We need a small robotic lawn mower with its own charging dock. We'd build it for a large garden-machinery manufacturer that sells it under its own label, 20,000 a year. They reopen the price every year and expect a few percent off each time, so I want mower and dock leaving our gate at €190 or less, without the adapter, and no parts that only one supplier can make. Their customers have lawns up to 600 m² with slopes up to 35 percent, and want to forget about mowing. It should run 2 hours on a charge, go home by itself and stay on its own lawn. The owner sets the cutting height, at least from 30 to 60 mm. Its cutting edges should last a season.

The manufacturer packs its own outdoor adapter, so that is fixed: 29.4 V DC, 2 A, with a three-pin A-coded M12 plug. The mower has to stay within 470 mm long, 330 wide and 250 high, to get between flower beds and under benches. The dock's plate can take up 600 x 420 mm. Mower and dock together must stay under 9 kg, because they ship in one carton and people carry the mower about.

It lives outside from spring to autumn, so IP44. It will run into trees and table legs at full speed: count on 200 N on the nose. People will hit the stop button hard, say 60 N. It must pass EN 50636-2-107, and I want the cutter at rest within 2 seconds of a stop or a lift. A dealer should be able to change the battery with hand tools.

## Design

## What the lawn and the slope ask for

A 180 mm cut at 0.45 m/s sweeps 0.18 × 0.45 × 3600 = 290 m² an hour. Two hours of mowing and about two of charging give 12 mowing hours a day, or 3,500 m². That is nearly six passes over 600 m², enough for a mower that wanders at random.

The adapter's 29.4 V is the full-charge voltage of seven lithium-ion cells in series (7 × 4.2). Seven 2.5 Ah cells hold 7 × 3.7 × 2.5 = 65 Wh, so two hours allow 32 W on average.

On a 35 percent slope, a 7.2 kg mower needs 7.2 × 9.81 × 0.33 = 23 N, plus about 7 N of rolling drag. A full-speed bump carries ½ × 7.2 × 0.45² = 0.73 J.

## Main choices

| Question | Chosen | Alternative | Why it loses |
|---|---|---|---|
| Staying on the lawn | Boundary wire, two pick-up coils | Satellite positioning | Its receivers don't fit the €190 |
| Drive | Two rear wheels, two casters | Four driven wheels | Two more 0.72 kg gearmotors, less 0.3 kg of casters, make 9.2 kg |
| Cutter | One fixed four-arm blade | Disc with small pivoting blades | Their short edges need changing during the season |
| Cutting height | Hand-turned screw | Electric lift | One more motor and driver |
| Bump sensing | Sprung nose | Floating cover | Keypad and stop button would ride on a moving shell |

The fixed blade hits harder than pivoting ones, so it needs more guarding. The nose doesn't feel a post that passes it and meets a drive wheel, which stands about 20 mm further out. Whether the wheel motor's current can report that hit has to be worked out before release; if it can't, the nose must be widened to cover the wheels.

## Drive inside the wheels

Two 42 mm gearmotors, each 86 mm long, lie end to end in one axle tube and reach into hollow wheels. That leaves 20 mm between them for leads and keeps the body free for battery and boards. Motors above the axle would need belts and extra shafts.

| At each wheel | Value |
|---|---|
| Needed on the slope | 30 N / 2 × 0.0675 m = 1.0 N m |
| Motor and 64:1 reducer | 2 N m rated, 4 peak, 64 rpm |
| Hub on the shaft's flats at 4 N m | 4000 / (3.57 × 2.38 × 18) = 26 MPa peak pressure |

The outboard bearing's middle is 5.5 mm from the wheel's, so the wheel's load runs almost straight into it. Sixteen rows of spikes grip the turf. Shorted motor phases brake the wheels; there is no friction brake.

## A blade that rises with its guard

A 100 W motor drives the blade directly at 4,200 rpm. It reverses, so both sides of each arm cut: eight edges of 38 mm. At its rated 0.15 N m it gives 66 W at the shaft, twice the average budget, so two hours depend on light, frequent cuts.

Motor, blade and an inner comb-shaped shroud sit on one carrier. The teeth end 9.5 mm under the blade at every height. A second comb, the guard, stays on the body.

The carrier slides on one 8 mm pin through two bushes, 30.5 mm over their ends; a slot on a second pin stops it turning. Its arm is 18 mm deep, because a stone that meets the shroud pulls far below it. An M8 screw moves it 45 mm. With 1.25 mm pitch that takes 36 turns, slow but cheap and self-locking. The key enters through a 9 mm hole in the shroud, so no hand passes the blade.

## A nose that slides and swings

The nose rides on two 8 mm rods with 10 mm of travel and 3.5° of swing each way. A magnet in each rod passes a Hall sensor, and the two tell left from right. The springs give 15 N of preload and take about 0.2 J. A rubber buffer meets the body after 3.6 mm and has to take the other 0.5 J.

The casters sit on the nose, so they trip it too, but 85 mm under the rods. At 200 N each rod sees 200 × 85 / 2 = 8,500 N mm, or 170 MPa in 8 mm stainless. A hit on one caster loads one rod more than that, and puts 200 × 49 / 21.2 = 460 MPa in its 6 mm stem at the lower bush. The rods therefore sit 23 mm deep in pillars, and their slots are greased so they don't jam.

Each caster stem drops 6 mm when the nose is lifted, and a magnet on it reports that.

## Stop, power and dock

The stop button moves 3.2 mm against 8 to 11 N, then lands on its bush. A Hall switch clears a latch that opens the motor supply and puts on all brakes without firmware.

Two contacts under the nose ride onto leaf springs on the dock's tongue. The leaves carry only test pulses until a mower answers. The dock also drives the boundary wire.

Wheel leads rise through the axle's neck, nose leads pass through the bellows, and the cutter's leads hang in loops that follow the height.

## Materials and processes at 20,000 a year

This volume pays for moulds and dies, which keep the piece price low for the yearly talks. Bearings, seals and screws are standard sizes.

| Pieces | Material | Process | What it asks of the shape |
|---|---|---|---|
| Tub, lid, cover, tower, nose, dock head, lid and base | ASA | Injection moulding | Drafted walls, mostly 2.5 to 3 mm |
| Axle housing, wheel hubs, carrier, shroud, boot ring | PA6-GF30 | Injection moulding | Tube cored from both ends; sleeve reamed |
| Guard, dock plate, caster hubs and discs, caps | PP | Injection moulding | Ribs; bearing seats bored |
| Nose guides; stop button and lens; cell holders | Acetal; PC; PC-ABS V0 | Injection moulding | Short land where the rod rocks |
| Motor flanges | Aluminium A380 | Die casting, turning | Stock for turning on spigot, pilot and bearing seat |
| Drive tyres; bellows, boot, seals, buffer, nose pad; caster tyres | NR; EPDM; TPE | Moulding | Tyres and cuffs 2.2 percent undersize |
| Blade | Stainless 420 | Stamping, hardening, grinding | Flat, 2 mm |
| Blade hub | Aluminium 6061-T6 | Turning, broaching | Through keyway |
| Rods, height screw, contacts | Stainless 304 | Turning | Round, stepped |
| Caster stems; springs | Stainless 304 | Bending; coiling | 8 mm bend radius on stems |
| Dock leaves; battery strap | Stainless 301; DX51D | Stamping | Constant width |
| Foam gaskets; membrane, insulator | Foam; PET | Die cutting | Flat |
| Circuit boards; cell strips | FR4; steel DC01 | Etching, soldering; stamping | Flat |

## Assembly and service

The tub is the base. Boot, pins and nose guides go in first, then the axle from below, and the cutter from above. The nose slides on from the front and its rods are clipped inside. Boards and battery follow, then lid, tower and cover as one group. Ten screws from below close the lid on a 3 mm cord squeezed 23 percent. Guard, shroud, blade and wheels come last.

For a new battery the lid comes off with the blade in place, but the two rear corner screws need the drive wheels off. A hatch would save that and add another seal.

## Check against the brief

The model doesn't yet have the four changes called for below: it still lacks a dock that silences the wire while charging, casters that swing within 330 mm, caster stems that bear 200 N, and sensors for tilt and for a lift at the tail.

- **€190 and yearly reductions:** not costed; parts, tooling and labour have yet to be priced. Wire guidance, two driven wheels and the hand screw serve it.
- **Supply from more than one source:** standard bearings, seals and screws serve it; motors and main switch still need second sources.
- **600 m²:** 3,500 m² swept a day; coverage to be tested.
- **35 percent slope:** torque met, 1.0 against 2 N m; grip on wet grass to be tested.
- **2 hours:** to be tested, at 32 W average.
- **Going home, staying on the lawn:** to be tested.
- **Cutting height 30 to 60 mm:** met, 25 to 70 mm at the blade's axis.
- **Blade for a season:** to be tested.
- **Adapter:** voltage and plug met. Its 2 A is missed when 1.5 A of charging and the wire's 0.6 A pulses overlap. Before release, the dock must silence the wire while it charges the mower, which needs no wire until it leaves.
- **Mower size:** met with the casters trailing, 421 x 294 x 224 mm; missed in width if both casters swing outward at once, 348 mm. Their swing must be brought within 330 mm before release; how well they still steer is to be tested.
- **Dock plate:** met, 541 x 377 mm.
- **Under 9 kg:** met by estimate, 8.1 kg.
- **IP44 and EN 50636-2-107:** to be tested.
- **200 N on the nose:** missed at the casters, else to be tested. In the middle of the pad's lower edge it puts 57 MPa in each rod; a hit on one caster is the weak spot, since 200 N there bends its stem if the 304 is soft (about 205 MPa), and a bent stem may not drop and report a lift. The stems must be made to bear it before release; the rod's share of that hit has still to be worked out.
- **60 N on the stop:** about 0.5 MPa on the bush; the tower is to be tested.
- **Blade at rest in 2 s:** about 4 × 10⁻⁴ kg m² × 440 rad/s / 0.15 N m = 1.2 s at a steady torque, but the resistor brake weakens as the blade slows; to be tested. A lift at the tail alone leaves the casters down and goes unreported, which is a miss. The logic board must get a tilt sensor, and the drive wheels a lift sensor, since tilt alone can't tell a low lift from a slope.
- **Battery change with hand tools:** met, with the wheels off.

design.py (build123d, millimetres) builds the pieces and their assembly, and ends with product, the parts list, where each made piece names the folder of its shop programs. Its other words: bodies: what moves as one, the first standing still; joins: how the copies of a body hold; joints: a tree, each at 0 in the pose drawn; after: joints that move first; holds_by: the pair that keeps a setting, or hand, or load; loose: taken away before the rest moves; stops: copies that meet at the end of a range; couples: gears, screws, belts and cables; followers: pushed along until they touch; springs: their two ends; cables: drawn only; order: each copy with the way it comes from, and how far; show: about six seconds of the product at work; bends: pressed aside as the other moves; yearly: how many are made in a year; spec: the ratings, loads, sizes and flows of such a product; turn: leaves its place by turning; drives: what moves each axis; tools: tool points with their payload; unit: two parts of one bought reducer or screw. Part 1 of 4:

FILE: design.py
"""Compact robotic lawn mower on its charging dock.

x runs rearward, y to the mower's right, z up. The mower's sizes hold in the chassis frame, whose origin lies one wheel
radius under the rear axle; the dock's hold from the floor. Outlines are corners (x, y, radius), mostly of the right half.
"""

import functools
import math

from build123d import *


DRAFT = math.tan(math.radians(1))  # walls
RIB_DRAFT = math.tan(math.radians(0.6))  # ribs, bosses and bores
WALL = 3
THIN_WALL = 2.5
CORNER, THIN_CORNER, ROOT = 1.5, 1.2, 0.8  # radii in the inside corners of walls and of thin walls, and at the root of a skirt or rib
LEAD_IN = math.tan(math.radians(18))  # where a stem enters an O-ring, as ISO 3601-2
SIDES = (-1, 1)  # left, right
PITCH = 1.5  # the chassis leans nose down
PILOT = {2.2: 1.75, 2.9: 2.3, 3.5: 2.8}  # holes for thread-forming screws
SEAT_LAND = 2
STRETCH = 0.022  # tyres and cuffs are moulded so much under what they grip, and are drawn unstretched
TIGHT = 0.08  # interference of a press fit in plastics
FOAM_T, FOAM_GAP = 3, 2  # closed-cell gaskets and pads, free and squeezed

# Drive wheels
WHEEL_R = 67.5
WHEEL_Y = 108
WHEEL_W = 76
DRUM_R = 44.5
CARCASS_R = 56
BLOCK_R = 63
SPIKE_ROWS = 16
AXLE_HEIGHT = 66.8  # the wheel stands on two rows of spikes
OUTER_BLOCKS = [(15, 24, BLOCK_R, 8, CARCASS_R - 4), (27, 35, WHEEL_R - 0.1, 6.5, DRUM_R + 2.5)]  # from, to, radius and width of the tip, radius of the foot; the outer ones are the spikes
INNER_BLOCKS = [(-24, -15, BLOCK_R, 8, CARCASS_R - 4), (-34, -26.5, BLOCK_R - 1.5, 8, DRUM_R + 3)]
MIDDLE_BLOCKS = [(z, z + 9.5, BLOCK_R, 9.5, CARCASS_R - 3) for z in (-10.5, 1)]
BLOCK_FLARE = 0.12
TYRE_KEYS = 8
CAP_R, CAP_SEAT = 22.5, 2.5
CAP_HOOK_R = 17.5
CAP_FLOOR = 5  # depth of the recess that the cap hooks into
HUB_SEAT, HUB_TOP = 6, 24  # ends of the hub's boss, from the wheel's middle
SHAFT_D, SHAFT_FLATS = 10, 7

# Axle housing and gearmotors
TUBE_R = 32
TUBE_END = 96
TUBE_COLLAR, NECK_BLEND = 39, 4  # radius of the collar that closes each wheel's inner side, and of the blend into the neck
NECK = [(-26, 25, 8), (26, 25, 8)]
SEAT_Z = 140  # where the neck seats under the tub
NECK_TOP = SEAT_Z - FOAM_GAP
NECK_SCREWS = [(x, y) for x in (-20, 20) for y in (-19, 19)]
NECK_WAY = [(-23.8, 14.4, 2), (-15.4, 14.4, 4), (-15.4, 22.8, 2), (15.4, 22.8, 2), (15.4, 14.4, 4), (23.8, 14.4, 2)]  # for the motor leads
EAR_CIRCLE = 35.5  # radius of the flange's screws
FLANGE_T, FLANGE_BOSS, FLANGE_SPIGOT, FLANGE_PILOT = 3.5, 17, 7, 2.2
SPIGOT_D, BEARING_SEAT = 2 * (TUBE_R - WALL) - 0.3, 22
FLANGE_GROOVE = (27.5, -5, -2.2)  # root radius and sides, for an O-ring 55 x 2
GEARBOX_D, GEARBOX_L, GEARBOX_PCD, GEARBOX_PILOT = 42, 42, 36, 25
WHEEL_MOTOR_L = 44
GEAR_RATIO = 64

# Tub
BODY = [(-246, 98, 6), (-216, 98, 5), (-213, 67, 16), (-93, 67, 22), (-81, 109, 5), (53, 109, 12)]  # at the rim
KEEL = [(-260, 68, 5), (-45, 68, 12)]
RIM = [(-251.5, 104, 9), (-86, 114, 200), (58, 114, 15)]
HANDLE_HOLE = [(-207, 72, 11), (-97, 72, 12), (-91, 94, 4), (-209, 89, 4)]
FLOOR_Z, LUG_Z, SHELF_Z = 103, 113, 117
ARCH_R = 72
RIM_BOTTOM, RIM_TOP, RIM_T = 151, 167, 4.2
GASKET_D, GASKET_OUT, GASKET_GROOVE = 3, 1.2, 2.3  # cord, its line outside the body's outline, groove depth
LID_SCREWS = [(-238, 8.8), (41, 0), *[(x, s * y) for x, y in ((-238, 90), (-137, 54), (-68, 96), (45.5, 95)) for s in SIDES]]  # a key reaches them past guard and shroud
GUARD_SCREWS = [(x, s * y) for x, y in ((-221, 20), (-86, 52)) for s in SIDES]
VENT_AT = (30, -45)
SWITCH_AT, SWITCH_Z = (41.6, 55), 145  # the main switch, sunk into the underside of the tail
SWITCH_CUT, SWITCH_PANEL, SWITCH_TILT = (19.2, 13), 2, 10  # cut-out and panel for a rocker switch 21 x 15

# Lid, cover and keypad tower
DECK = [(-249, 101, 8), (-213, 101, 7), (-213, 55, 2), (-203, 55, 2), (-203, 67, 7), (-112, 67, 7), (-112, 52, 3), (-84, 52, 3), (-84, 112, 7), (56, 112, 15)]
DECK_TOP, DECK_LEDGE = 182, 2
TURRET = [(-209, 43.5, 11), (-77.5, 43.5, 3), (-77.5, 86, 6), (18, 86, 8)]
TURRET_TOP = 196
SHEET = [(-297, 42, 120), (-264, 102, 5), (-212, 102, 6), (-206, 66, 4), (-119, 66, 3), (-115, 101, 2), (-80, 113.5, 20), (60, 113.5, 10), (61, 54, 3), (65, 50, 3)]
COVER_LINE = [(-305, 180.4), (-248, 192.4), (-206, 200.4), (-150, 207.6), (-95, 211.8), (-40, 213.4), (-5, 210.5), (20, 202.6), (40, 193)]  # on the middle
COVER_TAIL = 190.5
COVER_CROWN = 1.5  # drop to each side
COVER_WALL = 2.7
COVER_SCREWS = [(x, s * y) for x, y in ((-231, 62), (16, 98)) for s in SIDES]
TOWER = [(-206, 40, 10), (-97, 40, 10)]
TOWER_BOTTOM, TOWER_TOP = TURRET_TOP + FOAM_GAP, 224.5
TOWER_PARTING = TOWER_BOTTOM + 2  # the parting line and the gate lie above the gasket
TOWER_SCREWS = [(x, s * 29) for x in (-196, -107) for s in SIDES]
KEYPAD_Z = 223.5
KEYS = [(-139, -16), (-139, 0), (-139, 16), (-126, -16), (-126, 16)]
KEY_LAMPS = [(-156, -28), (-156, 28), (-146, -28), (-146, 28)]
KEYPAD_LEAD = (-124, 0)
STOP_X, STOP_D, STOP_TOP = -170, 40, 229
STOP_FLOOR, STOP_SKIRT, STOP_ROOF, STOP_HOLE = 216.5, 220.5, STOP_TOP - 2, 13.4  # the well's floor, the cap's rim and underside, the hole in the board
STOP_SLEEVE = (209.5, 222.8)  # it guides the stem at both ends, and the cap lands on its bush
STOP_TRAVEL = round(STOP_ROOF - STOP_SLEEVE[1] - 1, 1)
STOP_SEAL, STOP_MAGNET = STOP_SLEEVE[1] - 10, STOP_SLEEVE[0] - 3  # heights of the O-ring's middle and of the magnet's underside
STOP_LEAD = 1.2  # length of the lead-in on its stem
STOP_SPRING = dict(wire=1.1, outer=18.5, active_coils=2.5, free_length=18.5, fitted_length=STOP_ROOF - STOP_FLOOR)  # 8 to 11 N
DRAIN_D, DRAIN_Z = 2.5, STOP_FLOOR + 1.4  # from the stop button's well

# Cutter
CUTTER_X = -137
BLADE_D, BLADE_T, BLADE_Z = 180, 2, 37
BLADE_TIP, BLADE_ROOT_R, BLADE_EDGE = 16, 33, 38  # width of a tip, radius between the arms, length of a cutting edge
BLADE_PCD, BLADE_PILOT, BEVEL, BLADE_LAND = 28, 14, 25, 0.3
HEIGHT_RANGE = (-8, 37)  # cutting height 25 to 70, drawn at 33
BLADE_HUB_D, BLADE_HUB_T, BLADE_SPIGOT = 40, 9, 1.8
CUTTER_JOURNAL, KEY_W, KEY_L, KEY_SEAT, KEYWAY = 8, 2, 8, 2.8, 5  # the shaft's end and its key DIN 6885; the keyways' floors, from the axis
CARRIER_R, CARRIER_FLOOR, CARRIER_LUG, CARRIER_TOP = 28.5, 59, 134, 144
CARRIER_POCKET = [(-45.1, 15.3, 2), (-29.4, 8.5, 1.2), (-22, 20.8, 1.2), (-45.1, 20.2, 2)]  # cored into each side of its arm from above and below, as far as the web
CARRIER_BAY = [(-55, 10, 1.2), (-49.5, 10, 4), (-45.6, 12, 4), (-29.6, 5.3, 1.2)]  # cored into the arm's middle
CARRIER_ROOT = 0.9  # radius where the arm's ribs meet its web
CARRIER_RAMP = (-5, 20)  # where the cup's raised front falls to its rim
CARRIER_NOTCH = (20, 10)  # width and depth of the notch for the leads
CUTTER_MOTOR_D, CUTTER_MOTOR_L, CUTTER_MOTOR_PCD, CUTTER_MOTOR_PILOT, CUTTER_SHAFT = 50, 62, 38, 22, 10
SHAFT_SHOULDER = BLADE_Z + BLADE_T + BLADE_HUB_T - CARRIER_FLOOR - WALL  # from the motor's face; the end screw draws the hub against it
SHAFT_END, SHAFT_THREAD, KEY_Z = SHAFT_SHOULDER - BLADE_HUB_T - BLADE_SPIGOT + 0.4, 13, SHAFT_SHOULDER - 1 - KEY_L / 2
WELL_R, WELL_TOP = 42, 121
RING_Z, RING_BORE = WELL_TOP + 1.5, 60  # the ring that clamps the boot; a knock presses the carrier against its bore
RING_SCREW_R, RING_EARS = 50.5, (-125, -45, 45, 125)
BOOT_WALL, BOOT_LIP = 2.1, 1.8
RING_SPIGOT = WELL_R - 0.85 * BOOT_WALL  # it stretches the boot's head and squeezes it against the well
GUIDE_PINS = [(-190, s * 18) for s in SIDES]  # the carrier's sleeve runs on the left one, and a slot on the right one
PIN_FOOT, PIN_BOSS, PIN_L, PIN_PLAY = 105.5, 114, 95, 2  # floor and mouth of their seats; the room over them in the lid's sockets
CARRIER_SLEEVE, CARRIER_BUSH = (124.5, 153), 10  # reamed for a bush at each end
HEIGHT_SCREW_X, HEIGHT_HEAD, HEIGHT_BOSS, HEIGHT_TIP, HEIGHT_PITCH = -193, FLOOR_Z - 0.4, 116, 191, 1.25
HEIGHT_CAP, HEIGHT_SOCKET = (13, 8), (6, 5)  # head and hexagon socket as ISO 4762 M8, for a long key ISO 2936
HEIGHT_LEAD = 2  # length of the lead-in on its tip
HEIGHT_GLAND = (11.2, 3, 1.2)  # seat of its O-ring 8 x 2: bore, depth and length of the lead-in
HEIGHT_GROOVE, HEIGHT_THREAD = HEIGHT_BOSS + 1.6, HEIGHT_BOSS + 6  # where each begins
SCALE_PITCH, SCALE_STEP = 5, 1.5  # height and depth of each step of the scale in the guard
ROD_D, CLIP_GROOVE = 8, (7, 0.95)  # height screw and nose rods; the rods' groove for DIN 6799 7
HEIGHT_NECK, NECK_GROOVE = 7.2, (6, 0.75)  # the height screw between its seal and its thread, and the groove there for DIN 6799 6
ROD_CLIP, HEIGHT_CLIP = (7, 14, 0.9, 5.8), (6, 12, 0.7, 5.2)  # bore, outside, thickness and mouth of the two clips

# Shroud round the blade
SHROUD_R, SHROUD_WALL, SHROUD_TEETH, SHROUD_GAP = 98.5, 3.5, 36, 10.8
SHROUD_TIPS, SHROUD_BAND, SHROUD_SHOULDER = 27.5, 43.5, 47
SHROUD_TOP, SHROUD_ROOF_R, SHROUD_PCD = CARRIER_FLOOR - 7, 91, 49
SHROUD_RIB, KEY_HOLE = 3.5, 9  # depth of the rib on each tooth; the holes for hexagon keys, too small for a finger

# Guard: height, then corners, of each ring of its dome
GUARD_RINGS = [(67, [(-268, 28), (-250, 62), (-203, 121)]), (79, [(-266, 27), (-248, 59), (-202, 114)]), (93, [(-256, 24), (-239, 53), (-204, 94)]), (FLOOR_Z, [(-246, 22), (-231, 48), (-206, 72)])]
GUARD_END, GUARD_BAND, GUARD_TIPS = -72, 56, 37
GUARD_GAPS, TOOTH_W = 40, 5.3
TOOTH_RIB = 8  # its depth behind the root
SLOT_X, SLOT_PITCH, SLOTS, SLOT_W = -202, 19.5, 6, 7
GUARD_WINDOW, GUARD_NOTCH = [(-236, 50), (-211, 74), (-219, 82)], [(-228, 83.5), (-226, 84)]  # in each front facet
GUARD_TAB = [(-136, 68, 1), (-102, 68, 1), (-102, 76.5, 4), (-136, 76.5, 4)]

# Nose
NOSE_SEAM = [(-350, 42, 150), (-331, 104, 12), (-318, 124, 8), (-281, 124, 12)]
NOSE_FOOT = [(-345, 41, 148), (-328, 103, 11), (-316, 123, 7), (-282, 123, 11)]
NOSE_BOTTOM, NOSE_SEAM_Z, NOSE_SHOULDER, NOSE_CHAMFER, NOSE_SLOPE = 111, 153, 166, 4.5, 4.5
NOSE_REAR = NOSE_SEAM[-1][0]
HOOD = [(-286, 56, 2), (-263, 56, 4)]
HOOD_BOTTOM, HOOD_TOP = 158, 172.5
PAD_X, PAD_Y, PAD_Z = -352, 28, (104, 137)
NOSE_SCREWS = [(-308, 0), (-326, -66), (-326, 66)]
MOUNT_Y, MOUNT_Z = 34, 132.5
COLLAR_R, BELLOWS_R = 17, 23.5
MOUNT_FACE = -245  # spot face on the tub's front wall
MOUNT_CIRCLE, MOUNT_BOX = 11.8, MOUNT_Z + 11  # radius of its screws, and the top of the box behind it
MOUNT_SEAL = 1.2  # depth of the rebate for an O-ring 30 x 1.5
LEAD_SLOT, LEAD_RISE = (10.6, 5.4, 2.5), 11  # passes a plug JST PH or a ring terminal; its height over the rod
LEAD_D, LEAD_PITCH = 2.2, 3.2  # the three ways through the grommet
NOSE_BOSS, NOSE_TRAVEL, NOSE_YAW, GUIDE_END, ROD_END = -268, 10, 3.5, -208, -201
GUIDE_LAND, GUIDE_FLARE, GUIDE_SPIGOT = (8.6, 8.2, 3.8), (11, 9, 3.8), (15.4, 13.4, 6)  # wide, high, corner: the rod rocks in the short land, greased
ROD_SLOT = (14, 8.2, 3.5)  # in the box's rear wall: it carries the rod's tail and lets it swing sideways; greased like the land, with a silicone grease that spares ASA
BUFFER_D, BUFFER_L, BUFFER_HOLE = 15, 32, 6  # between the bellows: it meets the tub after 3.6 mm, and takes 0.5 J at 200 N
ROD_FOOT, ROD_BOSS_D = NOSE_REAR - 10, 13.5  # floor of the rod's seat, in a pillar inside the nose; width of boss and pillar
ROD_POCKET = (5.1, 3)  # for a magnet 5 x 3
SPRING_SEAT = NOSE_REAR + 7
NOSE_SPRING = dict(wire=1.0, outer=16, active_coils=4.5, free_length=39, fitted_length=MOUNT_FACE - WALL - SPRING_SEAT)  # 7.5 to 13 N
CONTACTS = [(-333, s * 23) for s in SIDES]
CONTACT_D, CONTACT_ROUND, CONTACT_BOTTOM, CONTACT_SEAT = 23, 7, 74.5, 85
CONTACT_CUP, CONTACT_THREAD = (1.5, 4), (6, 7.5)  # wall and depth of its cup; depths of its M4 thread and of the drill
COIL_POCKETS = [(-299, s * 55) for s in SIDES]

# Casters
SWIVEL_X, SWIVEL_Y, TRAIL = -309, 108, 27
CASTER_R, CASTER_W, CASTER_RIM = 39, 35, 33
CASTER_GROOVES = 12  # on each shoulder
CASTER_Z = WHEEL_R + (CASTER_R - AXLE_HEIGHT - (SWIVEL_X + TRAIL) * math.sin(math.radians(PITCH))) / math.cos(math.radians(PITCH))
CASTER_BEARINGS = (-15, 5)  # their inboard faces, from the wheel's middle
CASTER_SEAT = 19 - TIGHT  # bored for a bearing 626
DISC_T, DISC_SCREWS = 1.6, [(-22, 0), (22, 0)]
STEM_D, STEM_BEND, STEM_THREAD = 6, 8, 14
STEM_PATH = [(0, 0, 151), (0, 0, 90), (-2, 26, 73), (TRAIL, 26, CASTER_Z), (TRAIL, -14, CASTER_Z)]  # the left one, from the swivel axis
SWIVEL_BOSS = (97, 132)
SWIVEL_BORE = 8  # reamed
SWIVEL_RIB_T, SWIVEL_RIB_TOP = 1.8, SWIVEL_BOSS[1] - 2  # ribs that tie each boss to the nose's front and rear walls
CASTER_DROP = 6
STEM_NUT = SWIVEL_BOSS[1] + 1 + CASTER_DROP
THRUST_Z = SWIVEL_BOSS[0] - 1  # the flange of the lower bush, which stands on the stem's washer

# Battery
CELL_D, CELL_L, CELL_PITCH, CELL_Z = 18.4, 65, 19.8, 108  # 18650
CELLS = [(-61 - k % 2 * CELL_PITCH * math.sin(math.pi / 3), (k - 3) * CELL_PITCH / 2) for k in range(7)]  # in series order
STRIP_L, STRIP_W, STRIP_T = 27, 7, 0.2
MODULE, INSULATOR_T = (-86, -33, -54, 33), 0.5  # the protection module, and the sheet under it
STRAP_X, STRAP_W, STRAP_T, STRAP_R = -65, 18, 1, 1.5
STRAP_FOOT, STRAP_TOP, STRAP_LEG, STRAP_HOLE, STRAP_END = 121, 180, 42, 52, 59

BOARD_T = 1.6
STANDOFFS = [(x, s * 54) for x in (-32, 8) for s in SIDES]
DRIVER_SCREWS = [(27, s * y) for y in (30, 75) for s in SIDES]
DRIVER_Z, STANDOFF_H = 151, 15
LOGIC_Z = DRIVER_Z + BOARD_T + STANDOFF_H
KEYPAD_BOARD_Z, BUMP_BOARD_Z, DROP_BOARD_Z, COIL_BOARD_Z = 208.6, 122.5, 144, 121.4
BOARDS = {
    "driver": ((-38, -82, 33, 82), STANDOFFS + DRIVER_SCREWS, 3.2),
    "logic": ((-38, -60, 14, 60), STANDOFFS, 3.2),
    "keypad": ((-190, -34, -113, 34), [(x, s * 28) for x in (-184, -119) for s in SIDES], 2.4),
    "hall": ((-3, -7, 31, 7), [(8, 0), (27, 0)], 2.4),
    "coil": ((-7, -7, 33, 7), [(12, 0), (29, 0)], 2.4),
    "dock": ((-36, -30, 36, 30), [(x, y) for x in (-31, 31) for y in (-25, 25)], 3.2),
}
SOCKETS = {
    "driver": {"battery": (-27, 72), "charge": (-27, -72), "cutter": (4, 72), "left": (24, -42), "right": (24, 42), "left hall": (24, -18), "right hall": (24, 18),
               "cutter hall": (4, -72), "link": (-12, 0)},
    "logic": {"link": (8, 0), "keypad": (8, 32), "left drop": (-33, -39), "right drop": (-33, 39), "left coil": (-33, -26), "right coil": (-33, 26), "left bump": (-33, -13),
              "right bump": (-33, 13), "thermistor": (-33, 0)},
    "keypad": {"lead": KEYPAD_LEAD},
    "hall": {"lead": (17.5, 0)},
    "coil": {"lead": (20.5, 0)},
    "dock": {"supply": (-18, -24), "contacts": (0, -24), "loop": (18, -24)},
}

# Dock
PLATE = [(-474, 84, 6), (-421, 84, 6), (-390, 143, 6), (-309, 164, 5), (-289, 146, 5), (-104, 163, 4), (-85, 187, 4), (66, 189, 56), (67, 46, 4), (53, 22, 50)]
PLATE_T = 7
RAMP = (18, 2.5)  # where the entry ramp begins, and its edge's height
PEG_HOLES = [(x, s * y) for x, y in ((-459, 50), (-367, 103), (-91, 138), (47, 113)) for s in SIDES]
PEG_RECESS = 26
PLINTH = [(-431, 65, 8), (-362, 65, 8)]
PLINTH_TOP = 15
PLINTH_CATCH = (-402, -388, 11.5)  # the step on each side: its ends and top
WIRE_GROOVE = 4.4  # height of its floor
WIRE_SLOT = (-353, -337)  # where the boundary wire goes under the plate
DOCK_BASE = [(-427, 60, 6), (-368, 60, 6)]
DOCK_SCREWS = [(x, s * 40) for x in (-415, -380) for s in SIDES]
DOCK_DRAIN, DOCK_DRAIN_D = (-398, 0), 4
HEAD_X, HEAD_DEPTH, HEAD_Z = -434, 68, 38  # the open end, and its bottom there
HEAD_FRONT = [(0, 62, 10), (131, 62, 10)]  # sections (height, y, radius)
HEAD_REAR = [(1.2, 59, 9), (126, 59, 9)]
TONGUE_ROOT = [(6, 48, 5), (27, 48, 5)]
TONGUE_TIP = [(9, 40, 5), (25.5, 40, 5)]
TONGUE_L = 84
LID_LIP, LID_FLOOR = 2.5, -5  # the lid laps over the head; the gasket lies on its floor
HEAD_GATE_Y, GATE_RELIEF = 25, (12, 0.7)  # the head's gate, underneath; width and depth of the room for its vestige in the lid's lip
HEAD_SCREWS = [(h, s * 46) for h in (40, 112) for s in SIDES]
DOCK_BOARD_AT, DOCK_BOARD_DEPTH = 84, 54
LAMP_AT, LAMP_D = (-406, 35), 14
INLET_AT, LOOP_POSTS = (24, -30), [(24, -3), (24, 16)]  # on the lid: a sealed socket M12, and two binding posts 19 apart
POST_HOLE, EAVE = (8, 6.5), (38, -40, 26, 14)  # the posts' hole and its flats; height, ends and reach of the eave over them
LEAF_W, LEAF_T, LEAF_R = 14, 0.4, 3.5
LEAF_FREE = 6  # degrees that the mower presses it down
LEAF_PATH = [(0, 0), (14, 0), (22, 7.5), (40, 7.5), (56, 2)]
LEAF_X, LEAF_HOLE = -364, 6

CHASSIS = Pos(0, 0, PLATE_T + AXLE_HEIGHT) * Rot(0, -PITCH, 0) * Pos(0, 0, -WHEEL_R)
HEAD = Plane((HEAD_X, 0, HEAD_Z), x_dir=(0, 0, 1), z_dir=(1, 0, 0)).location
FLIP = Rot(180, 0, 0)


def both(half):
    """The whole outline of a symmetric half."""
    return [*half, *[(x, -y, r) for x, y, r in reversed(half) if y]]


def rectangle(x0, y0, x1, y1, r=0.0):
    return [(x0, y0, r), (x1, y0, r), (x1, y1, r), (x0, y1, r)]


def oblong(wide, high, r):
    return rectangle(-wide / 2, -high / 2, wide / 2, high / 2, r)


def outline(corners, z=0.0, grow=0.0):
    """A closed line through rounded corners, moved outward by grow."""
    points = [Vector(x, y, z) for x, y, _ in corners]
    hand = math.copysign(1, sum(p.cross(q).Z for p, q in zip(points, points[1:] + points[:1])))
    turns, edges = [], []
    for k, (point, (_, _, r)) in enumerate(zip(points, corners)):
        a, b = (point - points[k - 1]).normalized(), (points[(k + 1) % len(points)] - point).normalized()
        angle = math.atan2(a.cross(b).Z, a.dot(b))
        point = point + Vector(a.Y + b.Y, -a.X - b.X, 0) * (hand * grow / (1 + a.dot(b)))
        reach = max(r + grow * math.copysign(1, angle * hand), 0.3) * math.tan(abs(angle) / 2) if r else 0
        turns.append((point - a * reach, a, point + b * reach, reach))
    for (start, way, end, reach), following in zip(turns, turns[1:] + turns[:1]):
        edges += [Edge.make_tangent_arc(start, way, end)] if reach else []
        edges.append(Edge.make_line(end, following[0]))
    return Wire(edges)


def ruled(*rings):
    """A solid through like outlines, with true planes and cones between them where they allow it."""
    faces = [Face(rings[0]), Face(rings[-1])]
    for low, high in zip(rings, rings[1:]):
        for a, b in zip(low.edges(), high.edges()):
            p, q, r, s = a @ 0, a @ 1, b @ 1, b @ 0
            flat = a.geom_type == GeomType.LINE and abs((q - p).cross(s - p).normalized().dot(r - p)) < 1e-7
            faces.append(Face(Wire.make_polygon([p, q, r, s])) if flat else Face.make_surface_from_curves(a, b))
    return Solid(Shell(faces))


def block(corners, z0, z1, grow=0.0, lean=0.0, at=None):
    """A drafted prism. Its outline holds at height `at` (z0 if left out), and widens by lean for each mm upward."""
    at = z0 if at is None else at
    if not lean:
        return Solid.extrude(Face(outline(corners, z0, grow)), (0, 0, z1 - z0))
    return ruled(*[outline(corners, z, grow + lean * (z - at)) for z in (z0, z1)])


def eased(core, r, end=-1):
    """A core with the edges of its top (end -1) or bottom (end 0) rounded, which leaves that radius in the inside corners."""
    return core.fillet(r, core.faces().sort_by(Axis.Z)[end].edges())


def at_height(shapes, z):
    """Those of the edges or faces that lie level at z."""
    return ShapeList(shape for shape in shapes if all(abs(corner.Z - z) < 0.01 for corner in shape.vertices()))


def peg(d, z0, z1, lean=0.0):
    """A round boss or core pin on the z axis: d across at z0, each side leaning out by lean toward z1."""
    length = abs(z1 - z0)
    base = Plane((0, 0, z0), x_dir=(1, 0, 0), z_dir=(0, 0, z1 - z0))
    return Solid.make_cone(d / 2, d / 2 + lean * length, length, base) if lean else Solid.make_cylinder(d / 2, length, base)


def pilot(size, mouth, floor):
    """The cored hole for a thread-forming screw."""
    return peg(PILOT[size], mouth, floor, -RIB_DRAFT)


def seat(d, mouth, floor, straight=SEAT_LAND):
    """A moulded seat: a straight land at its floor, and a lead-in from there to its mouth."""
    land = floor + math.copysign(straight, mouth - floor)
    return turned([(0, floor), (d / 2, floor), (d / 2, land), (d / 2 + RIB_DRAFT * abs(mouth - land), mouth), (0, mouth)])


def insert_hole(d, mouth, length, floor):
    """For a heat-set insert of thread d, with room behind it for the screw's tip."""
    shoulder = mouth + math.copysign(length, floor - mouth)
    return peg(d + 1, mouth, shoulder).fuse(peg(d + 0.5, shoulder, floor, -RIB_DRAFT))


def turned(profile):
    """A body of revolution about z from corners (radius, z) or (radius, z, corner radius)."""
    return Solid.revolve(Plane.XZ * Face(outline([(*p, 0)[:3] for p in profile])), 360, Axis.Z)


def across(profile, half_width):
    """A side profile (x, z) or (x, z, corner radius), drawn out to both sides along y."""
    return Solid.extrude(Plane.XZ.offset(half_width) * Face(outline([(*p, 0)[:3] for p in profile])), (0, 2 * half_width, 0))


def ring(bore, outside, z0, z1):
    return turned([(bore / 2, z0), (outside / 2, z0), (outside / 2, z1), (bore / 2, z1)])


def rib(x0, x1, thick, tip, root, y=0.0):
    """A rib along x that thickens from its tip to its root."""
    return block(rectangle(x0, y - thick / 2, x1, y + thick / 2), min(tip, root), max(tip, root), lean=math.copysign(RIB_DRAFT, root - tip), at=tip)


def spots(place, points):
    """Where points (x, y) of a placed board lie."""
    return [tuple((place * Pos(*p)).position)[:2] for p in points]


def mirrored(corners, side):
    return [(x, side * y, r) for x, y, r in corners]


AXLE_ENDS = [Pos(0, s * TUBE_END, WHEEL_R) * Rot(-90 * s, 0, 0) for s in SIDES]
WHEELS = [Pos(0, s * WHEEL_Y, WHEEL_R) * Rot(-90 * s, 0, 0) for s in SIDES]
CASTERS = [Pos(SWIVEL_X + TRAIL, s * SWIVEL_Y, CASTER_Z) * Rot(-90 * s, 0, 0) for s in SIDES]
SWIVELS = [Pos(SWIVEL_X, s * SWIVEL_Y) for s in SIDES]
MOUNTS = [Plane((0, s * MOUNT_Y, MOUNT_Z), x_dir=(0, 1, 0), z_dir=(1, 0, 0)).location for s in SIDES]  # z along the chassis' x, y upward
MOUNT_SCREWS = [(-MOUNT_CIRCLE, 0), (MOUNT_CIRCLE, 0), (0, -MOUNT_CIRCLE)]
BUFFER = Plane((0, 0, MOUNT_Z), x_dir=(0, 1, 0), z_dir=(1, 0, 0)).location
RING_SCREWS = [tuple(Vector(RING_SCREW_R, 0).rotate(Axis.Z, a))[:2] for a in RING_EARS]  # from the blade's axis
KEY = Plane((KEY_SEAT, 0, KEY_Z), x_dir=(0, 0, 1), z_dir=(1, 0, 0))  # on the cutting motor's shaft
SWITCH = Pos(*SWITCH_AT, SWITCH_Z) * FLIP * Rot(0, 0, 90)
BUMP_BOARDS = [Pos(ROD_END + 0.5, s * (MOUNT_Y + 2.5), BUMP_BOARD_Z) * Rot(0, 0, 38 * s) for s in SIDES]
DROP_BOARDS = [Pos(SWIVEL_X, s * (SWIVEL_Y - 11), DROP_BOARD_Z) * Rot(0, 0, -90 * s) for s in SIDES]
COIL_BOARDS = [Pos(x, y, COIL_BOARD_Z) * Rot(0, 0, math.copysign(90, y)) for x, y in COIL_POCKETS]
DOCK_BOARD = HEAD * Pos(DOCK_BOARD_AT, 0, DOCK_BOARD_DEPTH) * FLIP * Rot(0, 0, -90)


def tub_body(inset):
    """The tub's skin, or with inset the room inside it, which has round corners: deep between the wheels, arched over them."""
    arch = ARCH_R + inset
    shelf = SHELF_Z + inset
    foot = -math.sqrt(arch**2 - (shelf - WHEEL_R) ** 2)
    walls = block(both(BODY), FLOOR_Z - 1, RIM_TOP + inset, -inset, DRAFT, RIM_TOP)
    keel = block(both(KEEL), FLOOR_Z + inset, RIM_BOTTOM, -inset, DRAFT, RIM_TOP) & walls
    with BuildPart() as body:
        with BuildSketch(Plane.XZ):
            with BuildLine():
                Polyline((0, WHEEL_R + arch), (70, WHEEL_R + arch), (70, 180), (-270, 180), (-270, LUG_Z + inset), (-160, LUG_Z + inset), (-150, shelf), (foot, shelf))
                RadiusArc((foot, shelf), (0, WHEEL_R + arch), arch)
            make_face()
        extrude(amount=130, both=True)
        add(walls, mode=Mode.INTERSECT)
        if inset:
            fillet(body.edges(Select.NEW).filter_by_position(Axis.Z, FLOOR_Z, RIM_BOTTOM), CORNER)
        add(eased(keel, CORNER, 0) if inset else keel)
    return body.part


def lead_slot(z0, z1):
    """The way for the nose's leads, over a rod; it widens toward z1"""
    return Pos(0, LEAD_RISE) * block(oblong(*LEAD_SLOT), min(z0, z1), max(z0, z1), lean=math.copysign(RIB_DRAFT, z1 - z0), at=z0)


def rod_way(start):
    """The slot in a mount's box, drawn forward to start"""
    return block(oblong(*ROD_SLOT), start, GUIDE_END, lean=-RIB_DRAFT, at=GUIDE_END)


def make_tub():
    floor, tray = FLOOR_Z + WALL, WHEEL_R + ARCH_R + WALL
    with BuildPart() as tub:
        add(block(both(RIM), RIM_BOTTOM, RIM_TOP, lean=DRAFT, at=RIM_TOP))
        add(block(both(RIM), RIM_BOTTOM - 1, RIM_TOP - RIM_T, -THIN_WALL, -RIB_DRAFT, RIM_TOP), mode=Mode.SUBTRACT)
        for side in SIDES:  # the rim bridges the waist as two handles
            (x0, y0, _), (x1, y1, _) = HANDLE_HOLE[3], HANDLE_HOLE[2]
            add(block(mirrored([(x0 - 8, y0 - 1, 0), (x1 + 8, y1 - 1, 0), (x1 + 8, y1 + 2.8, 0), (x0 - 8, y0 + 2.4, 0)], side), RIM_BOTTOM, RIM_TOP - 1, lean=DRAFT))
            add(block(mirrored(HANDLE_HOLE, side), RIM_BOTTOM - 1, RIM_TOP + 1, lean=-DRAFT, at=RIM_TOP), mode=Mode.SUBTRACT)
        add(tub_body(0))
        holes = [block(mirrored(HANDLE_HOLE, side), RIM_BOTTOM, RIM_TOP, 0.2) for side in SIDES]
        fillet([e for e in at_height(tub.edges(), RIM_TOP - RIM_T) if not any(hole.is_inside(e @ 0.5) for hole in holes)], THIN_CORNER)  # under the rim
        add(tub_body(WALL), mode=Mode.SUBTRACT)
        groove = [block(both(BODY), RIM_TOP - GASKET_GROOVE, RIM_TOP + 1, GASKET_OUT + way * 1.9, way * DRAFT) for way in (1, -1)]
        add(groove[0].cut(groove[1]), mode=Mode.SUBTRACT)
        with Locations((CUTTER_X, 0)):  # well for the cutter's boot, with posts for its ring
            add(peg(2 * (WELL_R + WALL), WELL_TOP, floor - 1, DRAFT))
            fillet(tub.edges(Select.NEW), CORNER)
            add([Rot(0, 0, a) * rib(WELL_R + 1, RING_SCREW_R, 2, WELL_TOP - 1, floor - 1) for a in RING_EARS])
            add(peg(2 * WELL_R, WELL_TOP, FLOOR_Z - 1, DRAFT), mode=Mode.SUBTRACT)
            with Locations(*RING_SCREWS):
                add(peg(6.4, RING_Z, floor - 1, RIB_DRAFT))
                add(pilot(2.9, RING_Z, RING_Z - 12), mode=Mode.SUBTRACT)
        with Locations(*GUIDE_PINS):
            add(peg(14, PIN_BOSS, floor - 1, RIB_DRAFT))
            fillet(tub.edges(Select.NEW), THIN_CORNER)
            add([peg(8 - TIGHT, PIN_FOOT, PIN_BOSS - 0.5), peg(8 - TIGHT, PIN_BOSS - 0.5, PIN_BOSS, 1)], mode=Mode.SUBTRACT)
        with Locations(SWITCH_AT):  # pocket of the main switch
            pocket = oblong(16.2, 23, 1.5)
            add(block(pocket, tray - 1, SWITCH_Z + SWITCH_PANEL, THIN_WALL, -DRAFT))
            add([block(pocket, tray - WALL - 1, SWITCH_Z, lean=-DRAFT, at=SWITCH_Z), block(oblong(*SWITCH_CUT[::-1], 0), SWITCH_Z, SWITCH_Z + SWITCH_PANEL)], mode=Mode.SUBTRACT)
        with Locations((HEIGHT_SCREW_X, 0)):
            add(peg(15.5, HEIGHT_BOSS, floor - 1, RIB_DRAFT))
            fillet(tub.edges(Select.NEW), THIN_CORNER)
            bore, deep, lead_in = HEIGHT_GLAND
            add([peg(8.2, FLOOR_Z, HEIGHT_BOSS, RIB_DRAFT), peg(bore, HEIGHT_BOSS - deep, HEIGHT_BOSS + 1, RIB_DRAFT), peg(bore, HEIGHT_BOSS - lead_in, HEIGHT_BOSS + 1, LEAD_IN)], mode=Mode.SUBTRACT)
        add(block(both(NECK), WHEEL_R + ARCH_R - 8, SEAT_Z + WALL, 0.4 + WALL, -DRAFT, SEAT_Z).cut(wheel_arch()))  # seat of the axle's neck
        add(block(both(NECK), SHELF_Z, SEAT_Z, 0.4, -DRAFT, SEAT_Z), mode=Mode.SUBTRACT)
        add([peg(22, SEAT_Z, RIM_TOP, DRAFT), *[Pos(*p) * peg(4.5, SEAT_Z, RIM_TOP, DRAFT) for p in NECK_SCREWS], Pos(*VENT_AT) * peg(8.2, SHELF_Z, RIM_TOP)], mode=Mode.SUBTRACT)
        add([Pos(*p) * peg(13, RIM_TOP, FLOOR_Z + 1, RIB_DRAFT) & tub_floor() for p in LID_SCREWS])  # screw tubes, open from below
        with Locations(*LID_SCREWS):
            add([peg(8.4, RIM_TOP - WALL, FLOOR_Z - 1, RIB_DRAFT), peg(4.5, RIM_TOP - WALL, RIM_TOP + 1, DRAFT)], mode=Mode.SUBTRACT)
        add([Pos(*p) * peg(7, DRIVER_Z, SHELF_Z, RIB_DRAFT) & tub_floor() for p in BOARDS["driver"][1]])  # board posts
        add([Pos(x, y) * insert_hole(3, DRIVER_Z, 5, tray if x > 0 else tray - 7) for x, y in BOARDS["driver"][1]], mode=Mode.SUBTRACT)
        with Locations(*GUARD_SCREWS):  # blind, so that the floor stays tight
            add(peg(7.5, FLOOR_Z + 14, floor - 1, RIB_DRAFT))
            add(pilot(3.5, FLOOR_Z, FLOOR_Z + 11.5), mode=Mode.SUBTRACT)
        with Locations(*[(STRAP_X, s * STRAP_HOLE) for s in SIDES]):
            add(peg(7.5, STRAP_FOOT, floor - 1, RIB_DRAFT))
            add(pilot(3.5, STRAP_FOOT, floor), mode=Mode.SUBTRACT)
        fence, reach = floor + 12, CELL_D / 2 + 1.8  # ribs round the battery
        add([rib(STRAP_X - 4, STRAP_X + 12, 1.8, fence, floor - 1, s * STRAP_LEG) for s in SIDES])
        add([rib(x + reach, KEEL[1][0] - 2, 2, fence, floor - 1, y) for x, y in CELLS[2:5:2]] + [rib(x - reach - 9, x - reach, 2, fence, floor - 1, y) for x, y in CELLS[1::4]])
        with Locations(*[p for board in BUMP_BOARDS for p in spots(board, BOARDS["hall"][1])]):
            add(peg(4.6, BUMP_BOARD_Z, floor - 1, RIB_DRAFT))
            add(pilot(2.2, BUMP_BOARD_Z, BUMP_BOARD_Z - 9), mode=Mode.SUBTRACT)
        add([rib(BODY[0][0] + 2.2, BODY[0][0] + 13, 1.8, RIM_TOP - 6, floor - 1, s * (MOUNT_Y + COLLAR_R + 3)) for s in SIDES])  # they stiffen the front wall
        with Locations(*[(0, s * MOUNT_Y) for s in SIDES]):  # behind each nose mount, a box for the rod's tail and pillars for the guide's screws
            box = rectangle(MOUNT_FACE + 1, -MOUNT_CIRCLE - 1.3, GUIDE_END, MOUNT_CIRCLE + 1.3, 1)
            room = rectangle(MOUNT_FACE - 1, 1.3 - MOUNT_CIRCLE, GUIDE_END - WALL, MOUNT_CIRCLE - 1.3)
            add(block(box, floor - 1, MOUNT_BOX, lean=-RIB_DRAFT, at=MOUNT_Z - 7).cut(block(room, floor - 1, MOUNT_BOX, lean=RIB_DRAFT, at=MOUNT_Z)))
            add([rib(MOUNT_FACE + 1, MOUNT_FACE + 10, 6, MOUNT_Z + rise + 3.3, floor - 1, y) for y, rise in MOUNT_SCREWS])
            add([Pos(MOUNT_FACE + 5.8, y) * block(oblong(4.4, 2.2, 1), FLOOR_Z - 1, MOUNT_Z + rise - 3.5, lean=-RIB_DRAFT, at=MOUNT_Z + rise) for y, rise in MOUNT_SCREWS], mode=Mode.SUBTRACT)  # cored from below
        for mount in MOUNTS:  # spot face, and the holes for the guide, its screws, the leads and the rod
            holes = [peg(2 * COLLAR_R + 2.6, MOUNT_FACE, MOUNT_FACE - 2, DRAFT), block(oblong(*GUIDE_SPIGOT), MOUNT_FACE - 1, MOUNT_FACE + 3.2, lean=-RIB_DRAFT, at=MOUNT_FACE + 3.2),
                     *[Pos(*p) * pilot(2.9, MOUNT_FACE, MOUNT_FACE + 8) for p in MOUNT_SCREWS], lead_slot(MOUNT_FACE + 4, MOUNT_FACE - 1), rod_way(GUIDE_END - 5)]
            add([mount * hole for hole in holes], mode=Mode.SUBTRACT)
    return tub.part


@functools.cache
def tub_floor():
    """What bosses that stand on the stepped floor are trimmed to."""
    return Pos(0, 0, 1) * tub_body(0)


def wheel_arch():
    return Pos(0, 0, WHEEL_R) * Rot(90, 0, 0) * peg(2 * ARCH_R + 2, -40, 40).fuse(block(rectangle(0, 0, 70, ARCH_R + 1), -40, 40))


def make_gasket():
    with BuildPart() as gasket:
        line = outline(both(BODY), 0, GASKET_OUT)
        with BuildSketch(Plane(line @ 0, z_dir=line % 0)):
            Circle(GASKET_D / 2)
        sweep(path=line)
    return gasket.part


def make_lid():
    roof = DECK_TOP - WALL
    with BuildPart() as lid:
        add(block(both(BODY), RIM_TOP, RIM_TOP + THIN_WALL, WALL - 0.3, -DRAFT))  # sealing flange
        add(block(both(DECK), RIM_TOP, DECK_TOP, lean=-DRAFT))
        add(block(both(TURRET), roof, TURRET_TOP, lean=-DRAFT))  # room for carrier, battery and boards
        fillet(lid.edges(Select.NEW), CORNER)  # its foot, under the cover
        add(eased(block(both(DECK), RIM_TOP - 1, roof, -WALL, -DRAFT, RIM_TOP), CORNER), mode=Mode.SUBTRACT)
        add(eased(block(both(TURRET), roof - 1, TURRET_TOP - WALL, -THIN_WALL, -DRAFT, roof), CORNER), mode=Mode.SUBTRACT)
        with Locations(*LID_SCREWS):  # for brass inserts M4
            add(peg(9.5, RIM_TOP, roof + 1, RIB_DRAFT))
            add(insert_hole(4, RIM_TOP, 8, roof), mode=Mode.SUBTRACT)
        with Locations(*GUIDE_PINS):  # sockets that steady the pins; they stand up inside the tower
            blind, mouth = PIN_FOOT + PIN_L + PIN_PLAY, TURRET_TOP - WALL
            add(peg(12.6, blind + THIN_WALL, TURRET_TOP - 1, RIB_DRAFT))
            add([peg(8.1, blind, mouth, RIB_DRAFT), peg(8, mouth + 1, mouth, 1)], mode=Mode.SUBTRACT)
        add([Pos(*p) * peg(3.3, roof, DECK_TOP) for p in COVER_SCREWS], mode=Mode.SUBTRACT)
        add([Pos(*p) * peg(d, TURRET_TOP - WALL, TURRET_TOP) for p, d in [((KEYPAD_LEAD[0] + 16, 0), 12), *[(p, 4) for p in TOWER_SCREWS]]], mode=Mode.SUBTRACT)
    return lid.part


def under_cover(depth):
    """All that lies more than depth under the cover's crowned top."""
    line = [Vector(x, 0, z - depth) for x, z in COVER_LINE]
    tail = Vector(line[-1].X + 9, 0, COVER_TAIL - depth)
    slope = Edge.make_spline(line)
    ends = [tail, tail + Vector(60, 0, 0), Vector(tail.X + 60, 0, 130), Vector(line[0].X - 40, 0, 130), line[0] - Vector(40, 0, 8), line[0]]
    side = Wire([slope, Edge.make_spline([line[-1], tail], [slope % 1, Vector(1, 0, 0)]), *[Edge.make_line(a, b) for a, b in zip(ends, ends[1:])]])
    return Solid.make_loft([Pos(0, y, -COVER_CROWN * (y / 110) ** 2) * side for y in (-160, 0, 160)])


def make_cover():
    with BuildPart() as cover:
        add(block(both(DECK), DECK_TOP, STOP_TOP, -DECK_LEDGE, RIB_DRAFT))  # skirt
        add(block(both(DECK), DECK_TOP - 1, STOP_TOP + 1, -DECK_LEDGE - 1.8, -RIB_DRAFT, DECK_TOP), mode=Mode.SUBTRACT)
        add(under_cover(1), mode=Mode.INTERSECT)
        add((block(both(SHEET), RIM_TOP, STOP_TOP) & under_cover(0)).cut(under_cover(COVER_WALL)))
        fillet(cover.edges(Select.NEW), ROOT)  # both sides of the skirt's root
        add([Pos(*p) * peg(6, DECK_TOP, STOP_TOP, RIB_DRAFT) & under_cover(1) for p in COVER_SCREWS])
        add([Pos(*p) * pilot(2.9, DECK_TOP, DECK_TOP + 8) for p in COVER_SCREWS], mode=Mode.SUBTRACT)
        add(block(both(TOWER), TURRET_TOP - 4, STOP_TOP, 0.9), mode=Mode.SUBTRACT)
    return cover.part


def tower_drain(reach=1):
    """From the stop button's well to the tower's front, and by reach beyond it"""
    return Pos(0, 0, DRAIN_Z) * Rot(0, 90, 0) * peg(DRAIN_D, STOP_X - STOP_D / 2 + 1, TOWER[0][0] - reach, RIB_DRAFT)


def make_tower():
    roof = KEYPAD_Z - THIN_WALL
    with BuildPart() as tower:
        add(block(both(TOWER), TOWER_PARTING, TOWER_TOP, lean=-DRAFT, at=TOWER_TOP))
        add(block(both(TOWER), TOWER_BOTTOM, TOWER_PARTING, DRAFT * (TOWER_TOP - TOWER_PARTING), DRAFT, TOWER_PARTING))  # its foot
        chamfer(tower.edges().group_by(Axis.Z)[-1], 0.7)
        add(block(both(TOWER), KEYPAD_Z, TOWER_TOP + 1, -2.5, DRAFT), mode=Mode.SUBTRACT)  # recess for the membrane
        add(eased(block(both(TOWER), TOWER_BOTTOM - 1, roof, -THIN_WALL, -DRAFT, TOWER_TOP), THIN_CORNER), mode=Mode.SUBTRACT)
        with Locations((STOP_X, 0)):  # well of the stop button
            add(peg(STOP_D + 5.5, STOP_FLOOR - THIN_WALL, roof + 1, DRAFT))
            add(rib(TOWER[0][0] + 1 - STOP_X, -STOP_D / 2, DRAIN_D + 3.2, STOP_FLOOR - 1.5, roof + 1))  # the drain runs through it
            add(eased(peg(STOP_D + 1, STOP_FLOOR, TOWER_TOP, DRAFT), THIN_CORNER, 0), mode=Mode.SUBTRACT)
            add([peg(d, end, STOP_FLOOR - 1, DRAFT) for d, end in zip((12.6, 14.5), STOP_SLEEVE)])
            add([peg(7.9, *STOP_SLEEVE), seat(10, STOP_SLEEVE[1], STOP_SEAL - 1, 10)], mode=Mode.SUBTRACT)  # a land for the stem, and the seat of an O-ring 7.5 x 1.5 under a bush 8 x 10 x 10
        add(tower_drain(), mode=Mode.SUBTRACT)
        for places, size, foot in ((TOWER_SCREWS, 3.5, TURRET_TOP), (BOARDS["keypad"][1], 2.2, KEYPAD_BOARD_Z + BOARD_T)):  # the tower's own bosses stand on the lid and limit the gasket's squeeze
            with Locations(*places):
                add(peg(2 * size + 0.4, foot, roof + 1, RIB_DRAFT))
                add(pilot(size, foot, roof), mode=Mode.SUBTRACT)
        add([Pos(*p) * peg(d, roof, KEYPAD_Z) for places, d in ((KEYS, 11), (KEY_LAMPS, 3.1)) for p in places], mode=Mode.SUBTRACT)  # under the membrane
    return tower.part


def make_membrane():
    with BuildPart() as membrane:  # it flexes over the keys
        add(block(both(TOWER), 0, 0.15, -2.8))
        with Locations((STOP_X, 0)):
            Hole(STOP_D / 2 + 1)
        with Locations(*KEY_LAMPS):
            Hole(2)
    return membrane.part


def make_tower_gasket():
    with BuildPart() as gasket:  # the tower's bosses locate its corners
        add(block(both(TOWER), 0, FOAM_T, 0.8))
        add(block(both(TOWER), 0, FOAM_T, -5), mode=Mode.SUBTRACT)
    return gasket.part

def make_stop_button():
    r, shoulder, tip = STOP_D / 2, STOP_SLEEVE[0], STOP_MAGNET + 0.2
    cap = [(0, STOP_TOP), (r - 0.15, STOP_TOP, 2.5), (r, STOP_SKIRT), (r - 1.8, STOP_SKIRT), (r - 1.95, STOP_ROOF, 0.8)]
    lead_in = [(3.84, shoulder + STOP_LEAD, 1), (3.84 - LEAD_IN * STOP_LEAD, shoulder)]  # into the greased O-ring
    stem = [(4, STOP_ROOF), *lead_in, (2.95, shoulder), (2.92, tip), (0, tip)]  # its spigot centres the magnet
    with BuildPart() as button:
        add(turned(cap + stem))
        add(pilot(2.9, tip, STOP_ROOF - 1), mode=Mode.SUBTRACT)
    return button.part


def axle_bore():
    """The room for one gearmotor, from the tube's end to its middle"""
    bore = TUBE_R - WALL
    return turned([(0, 1), (bore + 1.2, 1), (bore, -1), (bore - TUBE_END * 0.009, -TUBE_END), (0, -TUBE_END)])


def ear_holes():
    return [Rot(0, 0, a) * Pos(EAR_CIRCLE, 0) * pilot(2.9, 0, -11) for a in range(0, 360, 90)]


def make_axle_housing():
    ear = both([(TUBE_R - 2.5, 4.2, 0), (EAR_CIRCLE + 3.5, 3.3, 2.2)])
    with BuildPart() as housing:
        add(AXLE_ENDS[0] * peg(2 * TUBE_R, 0, -2 * TUBE_END))
        add(block(both(NECK), WHEEL_R, NECK_TOP, lean=-RIB_DRAFT, at=NECK_TOP))
        fillet([e for e in housing.edges() if WHEEL_R + 10 < e.bounding_box().min.Z and e.bounding_box().max.Z < WHEEL_R + TUBE_R + 1 and abs(e.center().Y) < 30 and e.length < 70], NECK_BLEND)
        rim = -WHEEL_W / 2
        add([wheel * turned([(0, rim - 0.5), (TUBE_R, rim - 0.5), (TUBE_COLLAR, rim, 0.8), (TUBE_COLLAR, rim + 2.4, 0.8), (TUBE_R, rim + 2.9), (0, rim + 2.9)]) for wheel in WHEELS])
        for end in AXLE_ENDS:  # ears for the flange's screws, inside the wheels
            ears = [Rot(0, 0, a) * block(ear, -20, 0) & turned([(0, 0), (41, 0), (41, -12), (29, -14.5), (0, -14.5)]) for a in range(0, 360, 90)]
            add([end * e for e in ears])
            add([end * hole for hole in ear_holes()], mode=Mode.SUBTRACT)
        add(block(both(NECK_WAY), WHEEL_R + 10, NECK_TOP + 1, lean=RIB_DRAFT, at=NECK_TOP), mode=Mode.SUBTRACT)
        with Locations(*NECK_SCREWS):  # pads that limit the gasket's squeeze
            add(peg(7, SEAT_Z, NECK_TOP - 1, RIB_DRAFT))
            add(insert_hole(4, SEAT_Z, 8, WHEEL_R + 12), mode=Mode.SUBTRACT)
        add([end * axle_bore() for end in AXLE_ENDS], mode=Mode.SUBTRACT)
    return housing.part


def make_neck_gasket():
    with BuildPart() as gasket:
        add(block(both(NECK), 0, FOAM_T, 0.2))
        Hole(14)
        with Locations(*NECK_SCREWS):
            Hole(3.6)
    return gasket.part


def make_motor_flange(cast=False):
    """Die casting; with cast, as it leaves the die. All of it lies inside the wheel"""
    spigot, bore, stock, lean = SPIGOT_D / 2, BEARING_SEAT / 2, 0.4 * cast, 2 * DRAFT
    root, low, high = FLANGE_GROOVE
    with BuildPart() as flange:
        add(peg(2 * TUBE_R, 0, FLANGE_T, -lean))
        with PolarLocations(0, 4):
            add(block(both([(TUBE_R - 3, 7, 0), (EAR_CIRCLE + 3.5, 3.3, 1.2)]), 0, FLANGE_T, lean=-lean))
        add(peg(27.8, FLANGE_T, FLANGE_BOSS, -1.5 * DRAFT))
        add(peg(2 * spigot + 2 * stock, -FLANGE_SPIGOT, 0, 1.5 * DRAFT * cast))
        add(peg(49, 0, -FLANGE_SPIGOT - 1, 3 * DRAFT), mode=Mode.SUBTRACT)
        add(peg(GEARBOX_PILOT + 0.05 - 2 * stock, FLANGE_PILOT, -1, 3 * DRAFT * cast), mode=Mode.SUBTRACT)
        add(peg(18, FLANGE_PILOT, FLANGE_T + 1, 3 * DRAFT), mode=Mode.SUBTRACT)
        if cast:
            add(peg(20.6, FLANGE_T + stock, FLANGE_BOSS + 1, lean), mode=Mode.SUBTRACT)
        else:  # one bore for bearing 6900 and shaft seal 10 x 22 x 7
            add(turned([(0, FLANGE_T), (bore, FLANGE_T), (bore, FLANGE_BOSS - 0.5), (bore + 0.3, FLANGE_BOSS), (0, FLANGE_BOSS)]), mode=Mode.SUBTRACT)
            add(ring(2 * root, 2 * TUBE_R, low, high), mode=Mode.SUBTRACT)
            add(turned([(spigot - 0.6, -FLANGE_SPIGOT), (spigot + 0.6, -FLANGE_SPIGOT), (spigot + 0.6, 1.2 - FLANGE_SPIGOT)]), mode=Mode.SUBTRACT)
        with PolarLocations(GEARBOX_PCD / 2, 4, 45):
            add(peg(4.3, 0, FLANGE_T, 3 * DRAFT), mode=Mode.SUBTRACT)
        with PolarLocations(EAR_CIRCLE, 4):
            add(peg(3.2, 0, FLANGE_T, 3 * DRAFT), mode=Mode.SUBTRACT)
    return flange.part


def cap_seat(face):
    """The recess in a wheel's outer face that the cap lies in, and the four windows that it hooks into."""
    recess = turned([(0, face + 1), (CAP_R + 3.5, face + 1), (CAP_R + 0.3, face - 1.4), (CAP_R + 0.3, face - CAP_SEAT), (CAP_R - 1.5, face - CAP_SEAT), (CAP_R - 1.6, face - CAP_FLOOR, THIN_CORNER), (0, face - CAP_FLOOR)])
    window = Plane.XZ * Face(outline(rectangle(CAP_HOOK_R - 2.4, face - CAP_FLOOR - THIN_WALL, CAP_HOOK_R + 0.05, face)))
    return [recess, *[Rot(0, 0, a - 15.5) * Solid.revolve(window, 31, Axis.Z) for a in range(45, 360, 90)]]


def cap_seat_back(face):
    """The wall behind that recess."""
    return turned([(0, face - 1), (CAP_R + 6, face - 1), (CAP_R - 0.5, face - CAP_FLOOR - THIN_WALL), (0, face - CAP_FLOOR - THIN_WALL)])


def cap_hook_lane():
    """The drafted lane along x that a hook of the cap stands in."""
    return block(rectangle(CAP_HOOK_R - 5, -4, 4 * CAP_R, 4), -CAP_FLOOR - THIN_WALL - 4, -1, lean=2 * DRAFT, at=-CAP_SEAT)


def make_wheel_cap():
    r, catch = CAP_HOOK_R, -CAP_FLOOR - THIN_WALL - 0.05
    with BuildPart() as cap:
        with BuildSketch(Plane.XZ):
            with BuildLine():
                Polyline((0, 1), (0, -1.2), (r - 3, -CAP_SEAT), (CAP_R, -CAP_SEAT), (CAP_R - 0.1, -0.8))
                TangentArc((0, 1), (CAP_R - 0.1, -0.8), tangent=(1, 0))
            make_face()
        revolve(axis=Axis.Z)
        hook = turned([(r - 1.2, -2), (r, -2), (r, catch), (r + 0.6, catch), (r + 0.6, catch - 0.4), (r - 0.3, catch - 2.4), (r - 0.9, catch - 2.4)]) & cap_hook_lane()
        with PolarLocations(0, 4):
            add(hook)
    return cap.part


def make_wheel_hub():
    face, lean = WHEEL_W / 2, math.tan(math.radians(0.55))
    with BuildPart() as hub:
        add(peg(2 * DRUM_R, face, -face, lean))
        chamfer(hub.edges().group_by(Axis.Z)[-1], 0.8)
        with PolarLocations(0, TYRE_KEYS):  # keys for the tyre
            add(rib(DRUM_R - 1, DRUM_R + 1.6, 2.4, face - 8, 1 - face))
        add(peg(2 * DRUM_R + 6, -face, 2 - face, -DRAFT))  # the tyre's shoulder
        add(eased(peg(2 * (DRUM_R - WALL), face - WALL, -face - 1, lean), CORNER), mode=Mode.SUBTRACT)
        add(cap_seat_back(face))
        for boss in (peg(24, HUB_TOP - WALL, face - 5, DRAFT), peg(16.5, HUB_SEAT, HUB_TOP - 1, RIB_DRAFT)):
            add(boss)
            fillet(hub.edges(Select.NEW), CORNER)
        with PolarLocations(0, 4):
            add(rib(7, DRUM_R - 2, 2, HUB_SEAT + 4, face - 1))
        fillet(hub.edges(Select.NEW), ROOT)
        add([*cap_seat(face), eased(peg(18.5, HUB_TOP, face, DRAFT), ROOT, 0)], mode=Mode.SUBTRACT)
        add(peg(SHAFT_D + 0.1, 0, face) & block(rectangle(-SHAFT_D, -SHAFT_FLATS / 2 - 0.05, SHAFT_D, SHAFT_FLATS / 2 + 0.05), 0, face), mode=Mode.SUBTRACT)
    return hub.part


def tread_block(z0, z1, tip_r, tip_w, foot_r):
    """One block of the tread, pointing along x, with a square dimple in its top."""
    flare = BLOCK_FLARE * (tip_r - foot_r)
    top, foot = rectangle(-tip_w / 2, z0, tip_w / 2, z1), rectangle(-tip_w / 2 - flare, z0 - flare / 4, tip_w / 2 + flare, z1 + flare / 4)
    solid = ruled(outline(foot, foot_r), outline(top, tip_r))
    return Plane.YZ * solid.cut(block(top, tip_r - 0.8, tip_r + 1, -2.2, 0.4))


def make_tyre():
    face, lean, step = WHEEL_W / 2, math.tan(math.radians(0.55)), 360 / SPIKE_ROWS
    inner, outer, bore = 2 - face, face - 0.5, DRUM_R * (1 - STRETCH)
    with BuildPart() as tyre:
        add(turned([(bore + lean * (face - inner), inner), (DRUM_R + 5, inner, 2), (CARCASS_R - 2.5, 7 - face, 8), (CARCASS_R + 0.6, 0, 150), (CARCASS_R - 2.5, face - 6, 8),
                    (DRUM_R + 4.5, outer, 2), (bore, outer)]))
        with PolarLocations(0, TYRE_KEYS):
            add(rib(bore - 1, DRUM_R + 1.7, 2.5, face - 7, -face), mode=Mode.SUBTRACT)
        shoulders = [tread_block(*sizes) for sizes in OUTER_BLOCKS + INNER_BLOCKS]
        middle = [Rot(0, 0, step / 2) * tread_block(*sizes) for sizes in MIDDLE_BLOCKS]
        with PolarLocations(0, SPIKE_ROWS, step / 2):
            add(shoulders + middle)
    return tyre.part


def guard_dome(inset):
    """The guard's dome, or with inset (in walls) what lies under it."""
    steps = [(-3, 0), (-2.4, -1.3), (-1.5, -2.2), (-0.6, -2.6)]
    rings = [outline(both([*[(x, y, 0) for x, y in corners], (GUARD_END + 12, corners[-1][1], 0)]), z + inset * down, inset * grow) for (z, corners), (grow, down) in zip(GUARD_RINGS, steps)]
    dome = ruled(*rings[:2]).fuse(Solid.make_loft(rings[1:]))
    return dome & across([(-300, GUARD_BAND), (GUARD_END + 0.2, GUARD_BAND), (GUARD_END - 1.6, FLOOR_Z + 4), (-300, FLOOR_Z + 4)], 150)


def comb_places():
    """The guard's teeth and gaps in turn, from one end of its band round the front to the other, with y inward; and the width of a gap."""
    corners = GUARD_RINGS[0][1]
    half = [*corners, (GUARD_END, corners[-1][1])]
    line = Wire.make_polygon([*half[::-1], *[(x, -y) for x, y in half]], close=False)
    pitch = (line.length - TOOTH_W) / GUARD_GAPS
    flanks = [line @ min((k * pitch + flank) / line.length, 1) for k in range(GUARD_GAPS + 1) for flank in (0, TOOTH_W)]
    return [Plane((a + b) / 2, x_dir=b - a, z_dir=(0, 0, 1)) for a, b in zip(flanks, flanks[1:])], pitch - TOOTH_W


def height_scale():
    """A stair behind the guard's middle tooth: the shroud's shoulder is level with one step at each 5 mm of cutting height"""
    wall, first = GUARD_RINGS[0][1][0][0] + 1, SHROUD_SHOULDER + HEIGHT_RANGE[0]
    treads = [(wall + WALL + TOOTH_RIB + k * SCALE_STEP, first + k * SCALE_PITCH) for k in range((HEIGHT_RANGE[1] - HEIGHT_RANGE[0]) // SCALE_PITCH + 1)]
    stair = [corner for x, z in treads for corner in ((x, z), (x + 0.1, z + SCALE_PITCH))]
    return across([(wall, first), *stair, (stair[-1][0] + 0.3, FLOOR_Z - 1), (wall, FLOOR_Z - 1)], 3) & rib(wall, CUTTER_X, 2.2, first, FLOOR_Z)
